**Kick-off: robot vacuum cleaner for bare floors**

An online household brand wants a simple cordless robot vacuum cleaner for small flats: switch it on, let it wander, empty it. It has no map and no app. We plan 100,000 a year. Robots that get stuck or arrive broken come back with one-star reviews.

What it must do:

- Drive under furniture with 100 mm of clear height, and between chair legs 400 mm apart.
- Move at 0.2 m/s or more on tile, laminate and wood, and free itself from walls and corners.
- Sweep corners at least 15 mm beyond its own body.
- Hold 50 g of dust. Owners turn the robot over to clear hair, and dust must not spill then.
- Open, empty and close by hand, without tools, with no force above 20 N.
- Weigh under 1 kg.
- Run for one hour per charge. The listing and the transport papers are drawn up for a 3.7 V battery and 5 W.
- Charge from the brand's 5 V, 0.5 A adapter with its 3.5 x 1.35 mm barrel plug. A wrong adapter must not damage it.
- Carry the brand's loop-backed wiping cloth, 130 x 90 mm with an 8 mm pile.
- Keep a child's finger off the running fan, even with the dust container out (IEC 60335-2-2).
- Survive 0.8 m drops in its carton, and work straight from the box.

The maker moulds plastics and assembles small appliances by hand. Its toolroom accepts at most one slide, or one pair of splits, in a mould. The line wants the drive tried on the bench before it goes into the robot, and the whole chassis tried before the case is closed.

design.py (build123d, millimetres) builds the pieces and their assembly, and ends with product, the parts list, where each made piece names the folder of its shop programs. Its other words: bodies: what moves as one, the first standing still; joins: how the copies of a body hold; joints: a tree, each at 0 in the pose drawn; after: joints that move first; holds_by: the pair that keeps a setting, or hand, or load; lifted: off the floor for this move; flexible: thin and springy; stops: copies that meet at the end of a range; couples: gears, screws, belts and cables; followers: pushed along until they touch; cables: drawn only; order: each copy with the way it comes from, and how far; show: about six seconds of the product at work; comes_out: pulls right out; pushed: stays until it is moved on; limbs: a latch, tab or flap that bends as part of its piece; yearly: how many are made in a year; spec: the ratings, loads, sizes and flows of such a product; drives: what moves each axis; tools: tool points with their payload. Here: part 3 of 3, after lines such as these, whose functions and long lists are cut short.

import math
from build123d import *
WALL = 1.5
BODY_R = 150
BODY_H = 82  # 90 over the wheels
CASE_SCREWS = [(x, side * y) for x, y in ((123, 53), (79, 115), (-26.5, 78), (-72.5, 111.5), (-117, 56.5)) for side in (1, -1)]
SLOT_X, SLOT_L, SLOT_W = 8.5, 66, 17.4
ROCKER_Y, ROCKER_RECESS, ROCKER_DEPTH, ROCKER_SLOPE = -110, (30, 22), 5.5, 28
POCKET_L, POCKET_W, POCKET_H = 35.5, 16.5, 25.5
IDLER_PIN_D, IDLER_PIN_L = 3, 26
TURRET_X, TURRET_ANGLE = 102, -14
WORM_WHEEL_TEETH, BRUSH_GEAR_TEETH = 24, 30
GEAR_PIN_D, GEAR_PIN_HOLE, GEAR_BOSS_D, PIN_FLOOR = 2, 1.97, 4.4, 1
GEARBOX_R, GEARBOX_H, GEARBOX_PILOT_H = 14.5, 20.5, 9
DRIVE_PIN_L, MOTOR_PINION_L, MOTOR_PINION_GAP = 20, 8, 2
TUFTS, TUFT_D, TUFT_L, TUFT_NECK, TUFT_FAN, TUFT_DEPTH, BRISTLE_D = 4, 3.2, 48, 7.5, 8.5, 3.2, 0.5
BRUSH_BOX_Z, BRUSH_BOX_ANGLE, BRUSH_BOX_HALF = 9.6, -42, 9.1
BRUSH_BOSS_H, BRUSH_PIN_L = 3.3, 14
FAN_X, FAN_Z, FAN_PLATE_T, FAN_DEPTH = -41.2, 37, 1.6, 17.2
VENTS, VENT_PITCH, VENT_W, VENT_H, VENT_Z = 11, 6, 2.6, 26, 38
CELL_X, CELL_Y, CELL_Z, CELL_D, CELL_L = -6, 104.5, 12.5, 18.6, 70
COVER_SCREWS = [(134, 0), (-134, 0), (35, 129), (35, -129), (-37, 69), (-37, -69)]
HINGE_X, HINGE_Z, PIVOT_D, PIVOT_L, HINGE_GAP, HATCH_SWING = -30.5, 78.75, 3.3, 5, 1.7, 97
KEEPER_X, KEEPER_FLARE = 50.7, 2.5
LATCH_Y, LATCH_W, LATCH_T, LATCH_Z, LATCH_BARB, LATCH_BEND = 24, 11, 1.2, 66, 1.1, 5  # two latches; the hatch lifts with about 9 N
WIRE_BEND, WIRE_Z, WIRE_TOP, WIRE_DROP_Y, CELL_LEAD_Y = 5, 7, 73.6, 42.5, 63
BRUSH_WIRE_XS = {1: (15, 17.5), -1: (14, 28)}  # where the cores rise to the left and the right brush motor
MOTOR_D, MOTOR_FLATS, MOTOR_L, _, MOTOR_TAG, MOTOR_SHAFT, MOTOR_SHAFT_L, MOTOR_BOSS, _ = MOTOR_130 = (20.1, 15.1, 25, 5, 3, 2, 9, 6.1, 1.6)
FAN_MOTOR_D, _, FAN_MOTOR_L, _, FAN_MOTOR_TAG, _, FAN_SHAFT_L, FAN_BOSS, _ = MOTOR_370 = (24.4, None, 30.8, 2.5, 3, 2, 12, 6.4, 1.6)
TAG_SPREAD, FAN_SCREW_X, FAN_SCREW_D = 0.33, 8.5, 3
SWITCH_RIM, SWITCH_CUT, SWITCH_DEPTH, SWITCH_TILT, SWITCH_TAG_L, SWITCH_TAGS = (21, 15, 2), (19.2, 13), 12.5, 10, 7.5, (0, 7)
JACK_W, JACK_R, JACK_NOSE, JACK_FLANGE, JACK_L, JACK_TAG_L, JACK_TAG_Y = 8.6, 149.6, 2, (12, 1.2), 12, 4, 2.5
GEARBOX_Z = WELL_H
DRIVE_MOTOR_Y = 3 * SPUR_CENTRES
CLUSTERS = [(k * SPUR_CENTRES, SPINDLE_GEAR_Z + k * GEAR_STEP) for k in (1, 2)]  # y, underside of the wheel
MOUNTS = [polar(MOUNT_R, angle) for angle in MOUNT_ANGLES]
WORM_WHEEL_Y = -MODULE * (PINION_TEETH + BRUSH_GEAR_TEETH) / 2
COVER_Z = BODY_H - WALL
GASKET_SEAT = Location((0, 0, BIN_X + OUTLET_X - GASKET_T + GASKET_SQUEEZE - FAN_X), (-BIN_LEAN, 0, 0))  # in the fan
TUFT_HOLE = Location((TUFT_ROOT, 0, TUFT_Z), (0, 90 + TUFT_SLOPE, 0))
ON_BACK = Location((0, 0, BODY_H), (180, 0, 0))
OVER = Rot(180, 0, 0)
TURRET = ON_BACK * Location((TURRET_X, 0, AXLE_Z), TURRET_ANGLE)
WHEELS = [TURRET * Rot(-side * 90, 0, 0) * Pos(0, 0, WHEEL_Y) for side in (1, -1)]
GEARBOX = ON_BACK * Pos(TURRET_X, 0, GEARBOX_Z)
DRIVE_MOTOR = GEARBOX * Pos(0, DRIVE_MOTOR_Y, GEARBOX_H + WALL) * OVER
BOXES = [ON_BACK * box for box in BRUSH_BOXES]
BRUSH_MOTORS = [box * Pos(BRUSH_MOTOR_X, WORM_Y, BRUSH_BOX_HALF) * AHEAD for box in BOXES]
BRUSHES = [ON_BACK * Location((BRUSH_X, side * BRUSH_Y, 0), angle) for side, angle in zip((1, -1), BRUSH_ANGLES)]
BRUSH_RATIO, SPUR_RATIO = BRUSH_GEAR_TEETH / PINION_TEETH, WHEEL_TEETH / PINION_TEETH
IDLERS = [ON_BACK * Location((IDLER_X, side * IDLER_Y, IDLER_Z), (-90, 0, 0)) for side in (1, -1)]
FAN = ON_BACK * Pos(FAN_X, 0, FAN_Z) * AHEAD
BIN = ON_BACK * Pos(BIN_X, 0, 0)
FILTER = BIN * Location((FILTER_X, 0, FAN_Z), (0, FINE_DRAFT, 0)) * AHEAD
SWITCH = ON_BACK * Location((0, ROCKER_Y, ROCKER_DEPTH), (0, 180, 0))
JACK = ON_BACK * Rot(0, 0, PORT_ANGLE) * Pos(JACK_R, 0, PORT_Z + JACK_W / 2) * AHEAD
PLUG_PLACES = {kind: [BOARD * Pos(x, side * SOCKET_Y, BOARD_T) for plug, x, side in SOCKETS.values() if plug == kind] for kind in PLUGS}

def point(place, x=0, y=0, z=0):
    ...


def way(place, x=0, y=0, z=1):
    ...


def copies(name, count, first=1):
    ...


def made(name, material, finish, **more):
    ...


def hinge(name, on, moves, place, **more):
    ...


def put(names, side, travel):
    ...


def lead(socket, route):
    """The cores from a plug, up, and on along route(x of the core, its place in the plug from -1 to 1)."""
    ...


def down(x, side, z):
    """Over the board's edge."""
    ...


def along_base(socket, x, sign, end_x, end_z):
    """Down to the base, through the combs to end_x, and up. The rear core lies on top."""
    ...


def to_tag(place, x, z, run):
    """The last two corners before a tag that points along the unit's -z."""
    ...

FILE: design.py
def brush_route(x, sign, side):
    rise = BRUSH_WIRE_XS[side][sign > 0]
    terminal = BRUSH_MOTORS[side < 0], -sign * side * MOTOR_D * TAG_SPREAD, -MOTOR_L - MOTOR_TAG
    tag_x, _, z = to_tag(*terminal, 0)[1]
    return [*along_base("left brush" if side > 0 else "right brush", x, sign, rise, z), *to_tag(*terminal, (tag_x - rise) / math.cos(math.radians(BRUSH_BOX_ANGLE)))]


def drive_route(x, sign):
    tag_x, z = TURRET_X + sign * MOTOR_D * TAG_SPREAD, GEARBOX_Z + GEARBOX_H + WALL + MOTOR_L + MOTOR_TAG / 2
    return [*along_base("drive", x, sign, tag_x, z), (tag_x, DRIVE_MOTOR_Y + 1, z)]


def fan_route(x, sign):
    tag = to_tag(FAN, sign * FAN_MOTOR_D * TAG_SPREAD, -FAN_MOTOR_L - FAN_MOTOR_TAG, 0)[1]
    return [*down(x, 1, FAN_Z), (x, tag[1], FAN_Z), tag]


def cell_route(x, sign):
    z, end_x, end_z = FAN_Z + 2 * sign, CELL_X + 2 * sign, CELL_Z + 4
    return [(x, CELL_LEAD_Y, WIRE_TOP), (x, CELL_LEAD_Y, z), (end_x, CELL_LEAD_Y, z), (end_x, CELL_LEAD_Y, end_z), (end_x, CELL_Y - CELL_L / 2, end_z)]


def rocker_route(x, sign):
    tag_x, tag_z = -SWITCH_TAGS[sign < 0], ROCKER_DEPTH + SWITCH_DEPTH + SWITCH_TAG_L
    return [*along_base("rocker", x, sign, tag_x, tag_z + 9), (tag_x, ROCKER_Y, tag_z + 9), (tag_x, ROCKER_Y, tag_z)]


def charge_route(x, sign):
    tag, z = to_tag(JACK, sign * JACK_TAG_Y, -JACK_L - JACK_TAG_L, 18), POCKET_H + 9
    return [*down(x, -1, z), (*tag[0][:2], z), *tag]


BLACK, WHITE, NATURAL = "#1b1c20 plastic", "#f2f2f5 plastic", "#ece8dc plastic"
ACETAL, SMALL_MOTOR = "acetal (POM)", "small brushed DC motor 130, 3.7 V, 9000 rpm, 0.1 A idle, 0.9 A stalled, knurled shaft"
FAN_MOTOR, ROCKER = "small brushed DC motor 370, 3.7 V, 11000 rpm, 0.2 A idle, knurled shaft", "red rocker switch KCD1-101, 21 x 15, 1-pole, 6 A"
INSIDE, BELOW = way(ON_BACK), way(ON_BACK, z=-1)  # the sides that pieces come from
SIDES = (("left", 1), ("right", 2))
SOCKET_COPIES, PLUG_COPIES = ([copy for kind, places in PLUG_PLACES.items() for copy in copies(f"{kind} {half}", len(places))] for half in ("socket", "plug"))
LATCHES_BENT = {f"{side} latch": LATCH_BEND for side, k in SIDES}

product = {
    "name": "PowerMe robot vacuum cleaner",
    "yearly": 100000,
    "pieces": {
        **made("Base plate", "ABS", "#26282d plastic"), **made("Shell", "ABS", WHITE), **made("Top cover", "ABS", WHITE), **made("Hatch", "ABS", WHITE),
        **made("Cell clamp", "ABS", BLACK), **made("Touch lens", "PC", "clear"), **made("Touch spring", "spring steel", "tin"), **made("Control board", "FR4", "green"),
        **made("Scraper", "silicone", "#d5d8dc rubber"), **made("Hook strip", "fabric", "#1d1e22 fabric"), **made("Cell pad", "foam", "black foam"),
        **made("Idler", "PP", BLACK), **made("Wheel hub", "ABS", BLACK), **made("Tyre", "TPE", "#33363a rubber"),
        **made("Turret housing", ACETAL, BLACK), **made("Turret cap", "ABS", BLACK), **made("Turret collar", ACETAL, NATURAL),
        **made("Axle", "stainless steel 304", "steel"), **made("Spindle", "stainless steel 304", "steel"),
        **made("Bevel wheel", ACETAL, NATURAL), **made("Bevel pinion", "PA6", NATURAL),
        **made("Gear case", "ABS", BLACK), **made("Gear cover", ACETAL, BLACK),
        **made("Spindle gear", "PA6", NATURAL), **made("Cluster gear", ACETAL, NATURAL), **made("Motor pinion", "PA6", NATURAL),
        **made("Brush case", "PA6", BLACK), **made("Brush cover", "PA6", BLACK), **made("Brush hub", "PP", BLACK),
        **made("Worm", ACETAL, NATURAL), **made("Worm wheel", "PA6", NATURAL), **made("Brush gear", ACETAL, NATURAL),
        **made("Fan plate", "ABS", BLACK), **made("Fan scroll", "ABS", BLACK), **made("Impeller", "ABS", NATURAL), **made("Fan gasket", "foam", "black foam"),
        **made("Dust bin", "ABS", BLACK), **made("Bin lid", "ABS", BLACK), **made("Filter frame", "ABS", BLACK), **made("Filter cloth", "felt", "white felt"),
        "Drive motor": {"bought": SMALL_MOTOR, "material": "steel", "finish": "zinc steel", "grams": 16.6},
        "Drive motor shaft": {"bought": SMALL_MOTOR, "material": "steel", "finish": "steel", "grams": 0.27},
        "Brush motor": {"bought": SMALL_MOTOR, "material": "steel", "finish": "zinc steel", "grams": 16.6},
        "Brush motor shaft": {"bought": SMALL_MOTOR, "material": "steel", "finish": "steel", "grams": 0.27},
        "Fan motor": {"bought": FAN_MOTOR, "material": "steel", "finish": "zinc steel", "grams": 51,
                      "threads": [{"male": False, "d": FAN_SCREW_D, "pitch": 0.5, "from": [x, 0, 0], "to": [x, 0, -3]} for x in (-FAN_SCREW_X, FAN_SCREW_X)]},
        "Fan motor shaft": {"bought": FAN_MOTOR, "material": "steel", "finish": "steel", "grams": 0.36},
        "Rocker switch": {"bought": ROCKER, "material": "pa66", "finish": "black plastic", "grams": 2.8},
        "Switch rocker": {"bought": ROCKER, "material": "pa66", "finish": "#d21f2c plastic", "grams": 0.9},
        "Charging socket": {"bought": "DC barrel socket 3.5 x 1.35, flanged, with solder tags, 12 V 1 A", "material": "pbt", "finish": "black plastic", "grams": 1.2},
        "Cell": {"bought": "lithium-ion cell 18650, 3.7 V 2000 mAh, sleeved, with protection circuit, 10k thermistor and three leads", "material": "steel", "finish": "#2f63c4 plastic", "grams": 45},
        "Lead socket": {"bought": "JST PH board socket B2B-PH-K, 2-pole, 2 A", "material": "pa66", "finish": NATURAL, "grams": 0.15},
        "Lead plug": {"bought": "JST PH plug PHR-2 with crimp contacts, 2 A", "material": "pa66", "finish": NATURAL, "grams": 0.1},
        "Power socket": {"bought": "JST XH board socket B2B-XH-A, 2-pole, 3 A", "material": "pa66", "finish": NATURAL, "grams": 0.25},
        "Power plug": {"bought": "JST XH plug XHP-2 with crimp contacts, 3 A", "material": "pa66", "finish": NATURAL, "grams": 0.2},
        "Cell socket": {"bought": "JST XH board socket B3B-XH-A, 3-pole, 3 A", "material": "pa66", "finish": NATURAL, "grams": 0.35},
        "Cell plug": {"bought": "JST XH plug XHP-3 with crimp contacts, 3 A", "material": "pa66", "finish": NATURAL, "grams": 0.3},
        "Charger socket": {"bought": "JST PH board socket B3B-PH-K, 3-pole, 2 A", "material": "pa66", "finish": NATURAL, "grams": 0.2},
        "Charger plug": {"bought": "JST PH plug PHR-3 with two crimp contacts, 2 A", "material": "pa66", "finish": NATURAL, "grams": 0.13},
        "Bristle tuft": {"bought": f"nylon bristle tuft, straight, 0.2 mm filament, {TUFT_D} x {TUFT_L}, with anchor", "material": "nylon", "finish": "#141416 plastic", "grams": 0.25, "flexible": True},
        "Thrust washer": {"bought": "plastic washer M8, 8.4 x 16 x 1, thin, nylon", "material": "nylon", "finish": NATURAL, "grams": 0.17},
        "Idler pin": {"bought": f"ISO2338 {IDLER_PIN_D}x{IDLER_PIN_L}"},
        "Cluster pin": {"bought": f"ISO2338 {GEAR_PIN_D}x{DRIVE_PIN_L}"},
        "Worm wheel pin": {"bought": f"ISO2338 {GEAR_PIN_D}x{BRUSH_PIN_L}"},
        **{name: {"bought": "TAPPING 2.9x9.5"} for name in ("Case screw", "Module screw")},
        **{name: {"bought": "TAPPING 2.2x9.5"} for name in ("Cap screw", "Gearbox screw")},
        **{name: {"bought": "TAPPING 2.2x6.5"} for name in ("Scroll screw", "Foot screw", "Board screw", "Cover screw", "Clamp screw")},
        "Motor screw": {"bought": f"ISO7045 M{FAN_SCREW_D}x4"},  # precoated with thread lock
    },
    "bodies": {
        "body": ["Base plate-1", "Shell-1"],
        "turret": ["Turret housing-1", "Turret cap-1", *copies("Cap screw", 2), "Turret collar-1", "Thrust washer-1"],
        "wheels": ["Axle-1", "Bevel wheel-1", *copies("Wheel hub", 2), *copies("Tyre", 2)],
        "spindle": ["Spindle-1", "Bevel pinion-1", "Spindle gear-1"],
        "slow cluster": ["Cluster gear-1"],
        "fast cluster": ["Cluster gear-2"],
        "drive rotor": ["Drive motor shaft-1", "Motor pinion-1"],
        **{f"{side} brush": [f"Brush gear-{k}", f"Brush hub-{k}", *copies("Bristle tuft", TUFTS, TUFTS * (k - 1) + 1)] for side, k in SIDES},
        **{f"{side} worm wheel": [f"Worm wheel-{k}"] for side, k in SIDES},
        **{f"{side} worm": [f"Brush motor shaft-{k}", f"Worm-{k}"] for side, k in SIDES},
        **{f"{side} idler": [f"Idler-{k}"] for side, k in SIDES},
        "fan": ["Fan motor shaft-1", "Impeller-1"],
        "rocker": ["Switch rocker-1"],
        "hatch": ["Hatch-1"],
        "bin": ["Dust bin-1", "Bin lid-1", "Filter frame-1", "Filter cloth-1"],
    },
    "joins": [
        ["Touch lens-1", "Top cover-1", "glue"], ["Cell pad-1", "Cell clamp-1", "glue"],
        ["Scraper-1", "Base plate-1", "press"], ["Rocker switch-1", "Base plate-1", "snap"], ["Drive motor-1", "Gear cover-1", "snap"],
        ["Turret collar-1", "Turret housing-1", "press"], ["Bevel wheel-1", "Axle-1", "press"],
        ["Bevel pinion-1", "Spindle-1", "press"], ["Spindle gear-1", "Spindle-1", "press"], ["Motor pinion-1", "Drive motor shaft-1", "press"],
        ["Impeller-1", "Fan motor shaft-1", "press"], ["Fan gasket-1", "Fan scroll-1", "glue"],
        ["Bin lid-1", "Dust bin-1", "snap"], ["Filter frame-1", "Dust bin-1", "snap"], ["Filter cloth-1", "Filter frame-1", "glue"], ["Touch spring-1", "Control board-1", "solder"],
        *[join for k in (1, 2) for join in (
            [f"Hook strip-{k}", "Base plate-1", "glue"], [f"Idler pin-{k}", "Base plate-1", "snap"],
            [f"Wheel hub-{k}", "Axle-1", "press"], [f"Tyre-{k}", f"Wheel hub-{k}", "press"], [f"Cluster pin-{k}", "Gear case-1", "press"],
            [f"Worm-{k}", f"Brush motor shaft-{k}", "press"], [f"Worm wheel pin-{k}", f"Brush case-{k}", "press"], [f"Brush hub-{k}", f"Brush gear-{k}", "snap"])],  # a brush pulls off its post with about 13 N
        *[[f"Bristle tuft-{k + 1}", f"Brush hub-{k // TUFTS + 1}", "press"] for k in range(2 * TUFTS)],  # driven in with a wire anchor
        *[[socket, "Control board-1", "solder"] for socket in SOCKET_COPIES],
        *[[plug, socket, "press"] for plug, socket in zip(PLUG_COPIES, SOCKET_COPIES)],  # the plugs' friction lock
    ],
    "joints": [
        hinge("swivel", "body", "turret", TURRET),
        hinge("wheels", "turret", "wheels", TURRET * Rot(-90, 0, 0)),
        hinge("spindle", "body", "spindle", GEARBOX),
        *[hinge(name, "body", name, GEARBOX * Pos(0, y, z)) for name, (y, z) in zip(("slow cluster", "fast cluster"), CLUSTERS)],
        hinge("drive rotor", "body", "drive rotor", DRIVE_MOTOR * OVER),
        *[joint for side, k in SIDES for joint in (
            hinge(f"{side} brush", "body", f"{side} brush", BOXES[k - 1]),
            hinge(f"{side} worm wheel", "body", f"{side} worm wheel", BOXES[k - 1] * Pos(0, WORM_WHEEL_Y, BRUSH_BOX_HALF)),
            hinge(f"{side} worm", "body", f"{side} worm", BRUSH_MOTORS[k - 1]),
            hinge(f"{side} idler", "body", f"{side} idler", IDLERS[k - 1]))],
        hinge("fan", "body", "fan", FAN),
        hinge("rocker", "body", "rocker", SWITCH * Location((0, 0, SWITCH_RIM[2] / 2), (-90, 0, 0)), range=[0, 2 * SWITCH_TILT], holds_by=["Switch rocker-1", "Rocker switch-1"]),
        hinge("hatch", "body", "hatch", ON_BACK * Location((HINGE_X, 0, HINGE_Z), (90, 0, 0)), range=[0, HATCH_SWING], after=LATCHES_BENT, holds_by=["Hatch-1", "Shell-1"], lifted=True),
        {"name": "bin", "type": "slide", "on": "body", "moves": "bin", "at": point(BIN), "axis": INSIDE, "range": [0, BODY_H + 5], "after": {**LATCHES_BENT, "hatch": HATCH_SWING}, "comes_out": True, "lifted": True, "holds_by": ["Fan gasket-1", "Dust bin-1"]},
    ],
    "stops": [{"joint": "hatch", "at": HATCH_SWING, "between": ["Hatch-1", "Shell-1"]}],
    "limbs": [{"name": f"{side} latch", "of": "Hatch-1", "box": [[KEEPER_X - 3, y - LATCH_W / 2 - 0.5, LATCH_Z - 5], [KEEPER_X + 3, y + LATCH_W / 2 + 0.5, COVER_Z - 0.5]],
               "at": point(ON_BACK, KEEPER_X - 0.8, y, COVER_Z - 0.5), "axis": way(ON_BACK, y=1, z=0), "range": [0, LATCH_BEND]} for side, y in (("left", LATCH_Y), ("right", -LATCH_Y))],
    "followers": [{"joint": "wheels", "between": ["Bevel wheel-1", "Bevel pinion-1"], "pushed": True}],
    "couples": [
        {"follows": "slow cluster", "drive": "spindle", "ratio": -SPUR_RATIO, "between": ["Cluster gear-1", "Spindle gear-1"]},
        {"follows": "fast cluster", "drive": "slow cluster", "ratio": -SPUR_RATIO, "between": ["Cluster gear-2", "Cluster gear-1"]},
        {"follows": "drive rotor", "drive": "fast cluster", "ratio": -SPUR_RATIO, "between": ["Motor pinion-1", "Cluster gear-2"]},
        *[couple for side, k in SIDES for couple in (
            {"follows": f"{side} worm wheel", "drive": f"{side} worm", "ratio": -1 / WORM_WHEEL_TEETH, "between": [f"Worm wheel-{k}", f"Worm-{k}"]},
            {"follows": f"{side} brush", "drive": f"{side} worm wheel", "ratio": -1 / BRUSH_RATIO, "between": [f"Brush gear-{k}", f"Worm wheel-{k}"]})],
    ],
    # One motor turns wheels and turret: the bevel pair is a differential, and the turret gives way when the wheels are blocked.
    # A 130 motor gives 0.0005 N m at 7250 rpm and 0.26 A, and 0.0026 N m stalled. Through 56:1 the wheels get 0.02 N m at 129 rpm (0.22 m/s);
    # through 60:1 a brush gets 0.012 N m at 121 rpm. The fan takes 0.0017 N m at 9500 rpm and 0.75 A, and moves about 2.7 l/s: 6.7 m/s in the bin's duct.
    "drives": [
        {"joint": "spindle", "by": ["Drive motor-1", "Drive motor shaft-1"], "rated": 0.02, "peak": 0.1, "speed": 770},
        *[{"joint": f"{side} worm", "by": [f"Brush motor-{k}", f"Brush motor shaft-{k}"], "rated": 0.0005, "peak": 0.0026, "speed": 43500} for side, k in SIDES],
        {"joint": "fan", "by": ["Fan motor-1", "Fan motor shaft-1"], "rated": 0.0017, "peak": 0.008, "speed": 57000},
    ],
    "tools": [{"on": "Dust bin-1", "at": point(ON_BACK, SLOT_X), "payload_kg": 0.05}],
    # Rails: VBAT 3.7 V from the cell through a 3 A resetting fuse; VSYS, the same after the rocker, which cuts all four motors;
    # VDD 2.8 V 10 mA from a regulator, for the controller and the touch chip; VIN 5 V 0.5 A from the charging socket, behind a diode and a 6.3 V cut-off.
    # On a bare floor it draws 1.35 A. With all motors at their rated torque it would be 1.53 A, so the controller then slows the fan, by pulses on Q3, to hold 5 W.
    # It starts the fan first, on a ramp held to 2.8 A,
    # then the others: with all three stalled and the cell sagging that is 2.9 A. It stops under 3.1 V and while the charger is plugged in.
    # Each switch has its own shunt, and stops the robot after 3 s over its limit:
    # Drive motor 0.2 A, limit 0.55 A: Q1, lead "drive". Brush motors 0.2 A each, limit 0.65 A together: Q2, leads "left brush" and "right brush", wired opposite ways.
    # Fan motor 0.75 A, limit 1.2 A: Q3, lead "fan". Touch button (start and soft stop): the spring on U3's input.
    # Cell, rocker and fan have 22 AWG leads with 3 A plugs, the rest 26 AWG with 2 A plugs; the cell's third core is its thermistor, and the charger's plug fits no other socket.
    "cables": [
        *lead("fan", fan_route), *lead("cell", cell_route), *lead("drive", drive_route), *lead("rocker", rocker_route), *lead("charge", charge_route),
        *lead("left brush", lambda x, sign: brush_route(x, sign, 1)), *lead("right brush", lambda x, sign: brush_route(x, sign, -1)),
    ],
    "order": [
        {"put": ["Base plate-1"]},
        {"group": "turret", "steps": [{"put": ["Turret housing-1"]}, put("Thrust washer-1", INSIDE, 18)]},

        {"group": "spindle", "steps": [{"put": ["Spindle-1"]}, put("Bevel pinion-1", BELOW, 10)]},
        {"group": "drive motor", "steps": [{"put": ["Gear cover-1"]}, put(["Drive motor-1", "Drive motor shaft-1"], INSIDE, 42), put("Motor pinion-1", BELOW, 10)]},
        *[{"group": f"{side} wheel", "steps": [{"put": [f"Wheel hub-{k}"]}, put(f"Tyre-{k}", way(WHEELS[k - 1]), 15)]} for side, k in SIDES],
        {"group": "axle", "steps": [{"put": ["Axle-1"]}, put("Bevel wheel-1", way(WHEELS[0]), 28), *[put(f"@{side} wheel", way(WHEELS[k - 1]), 15) for side, k in SIDES]]},
        {"group": "drive", "steps": [
            {"put": ["Gear case-1"]}, put("@turret", BELOW, 25), put("Turret collar-1", INSIDE, 20), put("@spindle", BELOW, 55), put("Spindle gear-1", INSIDE, 18),
            put(copies("Cluster pin", 2), INSIDE, 22), put("Cluster gear-1", INSIDE, 18), put("Cluster gear-2", INSIDE, 18),
            put("@drive motor", INSIDE, 15), put(copies("Gearbox screw", 3), INSIDE, 12),
            put("@axle", BELOW, 30), put("Turret cap-1", BELOW, 15), put(copies("Cap screw", 2), BELOW, 14)]},
        put("@drive", INSIDE, 45), put(copies("Module screw", len(MOUNTS)), INSIDE, 26),
        put(copies("Brush case", 2), INSIDE, 15), put(copies("Worm wheel pin", 2), INSIDE, 15), put(copies("Brush gear", 2), INSIDE, 30), put(copies("Worm wheel", 2), INSIDE, 15),
        *[step for side, k in SIDES for step in (
            {"group": f"{side} motor", "steps": [{"put": [f"Brush motor-{k}", f"Brush motor shaft-{k}"]}, put(f"Worm-{k}", way(BRUSH_MOTORS[k - 1]), 10)]},
            put(f"@{side} motor", INSIDE, 20))],
        put(copies("Brush cover", 2), INSIDE, 12), put(copies("Gearbox screw", 6, 4), INSIDE, 12),
        {"group": "fan", "steps": [
            {"put": ["Fan plate-1"]}, put(["Fan motor-1", "Fan motor shaft-1"], way(FAN, z=-1), 28), put(copies("Motor screw", 2), way(FAN), 8),
            put("Impeller-1", way(FAN), 12), put("Fan scroll-1", way(FAN), 18), put(copies("Scroll screw", 3), way(FAN, z=-1), 10), put("Fan gasket-1", way(FAN * GASKET_SEAT), 8)]},
        put("@fan", INSIDE, 55), put(copies("Foot screw", 2), INSIDE, 10),
        put(["Rocker switch-1", "Switch rocker-1"], BELOW, 30), put("Charging socket-1", INSIDE, 12),
        *[step for side, k in SIDES for step in (
            {"group": f"{side} idler", "steps": [{"put": [f"Idler-{k}"]}, put(f"Idler pin-{k}", way(IDLERS[k - 1]), 25)]}, put(f"@{side} idler", BELOW, 30))],
        {"group": "clamp", "steps": [{"put": ["Cell clamp-1"]}, put("Cell pad-1", BELOW, 12)]},
        put("Cell-1", INSIDE, 22), put("@clamp", INSIDE, 15), put(copies("Clamp screw", 2), INSIDE, 18),
        {"group": "board", "steps": [{"put": ["Control board-1"]}, put(SOCKET_COPIES, INSIDE, 6), put("Touch spring-1", INSIDE, 6)]},
        put("@board", INSIDE, 10), put(copies("Board screw", 2), INSIDE, 10), put(PLUG_COPIES, INSIDE, 10),
        {"group": "filter", "steps": [{"put": ["Filter frame-1"]}, put("Filter cloth-1", way(FILTER), 12)]},
        {"group": "bin", "steps": [{"put": ["Dust bin-1"]}, put("@filter", way(FILTER, y=1, z=0), 65), put("Bin lid-1", INSIDE, 24)]},
        put("@bin", INSIDE, 82),  # the chassis is now whole and wired, and is tried open
        {"group": "cover", "steps": [{"put": ["Top cover-1"]}, put("Touch lens-1", BELOW, 14)]},
        {"group": "top", "steps": [{"put": ["Shell-1"]}, put("Hatch-1", INSIDE, 22), put("@cover", INSIDE, 15), put(copies("Cover screw", len(COVER_SCREWS)), BELOW, 10)]},
        put("@top", INSIDE, 85), put(copies("Case screw", len(CASE_SCREWS)), BELOW, 30),
        put(["Scraper-1", *copies("Hook strip", 2)], BELOW, 8),
        *[step for side, k in SIDES for step in (
            {"group": f"{side} brush", "steps": [{"put": [f"Brush hub-{k}"]},
                *[put(f"Bristle tuft-{TUFTS * (k - 1) + n + 1}", way(BRUSHES[k - 1] * Rot(0, 0, 360 * n / TUFTS) * TUFT_HOLE), 10) for n in range(TUFTS)]]},
            put(f"@{side} brush", BELOW, 12))],
    ],
    "show": [
        {"move": {"rocker": 2 * SWITCH_TILT}, "seconds": 0.5},
        {"move": {"spindle": -1440, "left worm": -540 * 60, "right worm": 540 * 60, "fan": 2880, "left idler": 1530, "right idler": 1530}, "seconds": 2, "steady": True},
        {"move": {"swivel": -200, "spindle": -1640, "left worm": -945 * 60, "right worm": 945 * 60, "fan": 5040}, "seconds": 1.5, "steady": True},
        {"move": {"spindle": -2880, "left worm": -1485 * 60, "right worm": 1485 * 60, "fan": 7920, "left idler": 2850, "right idler": 2850}, "seconds": 2, "steady": True},
    ],
    "spec": {"size": [None, None, 90], "grams": 800, "volts": 3.7, "watts": 5, "run_hours": 1,
             "flows": [{"of": "air", "bar": 0.004, "in": point(ON_BACK, SLOT_X, 0, 2), "out": point(ON_BACK, 1.4 - BODY_R, 0, VENT_Z), "bore": 2}]},
}
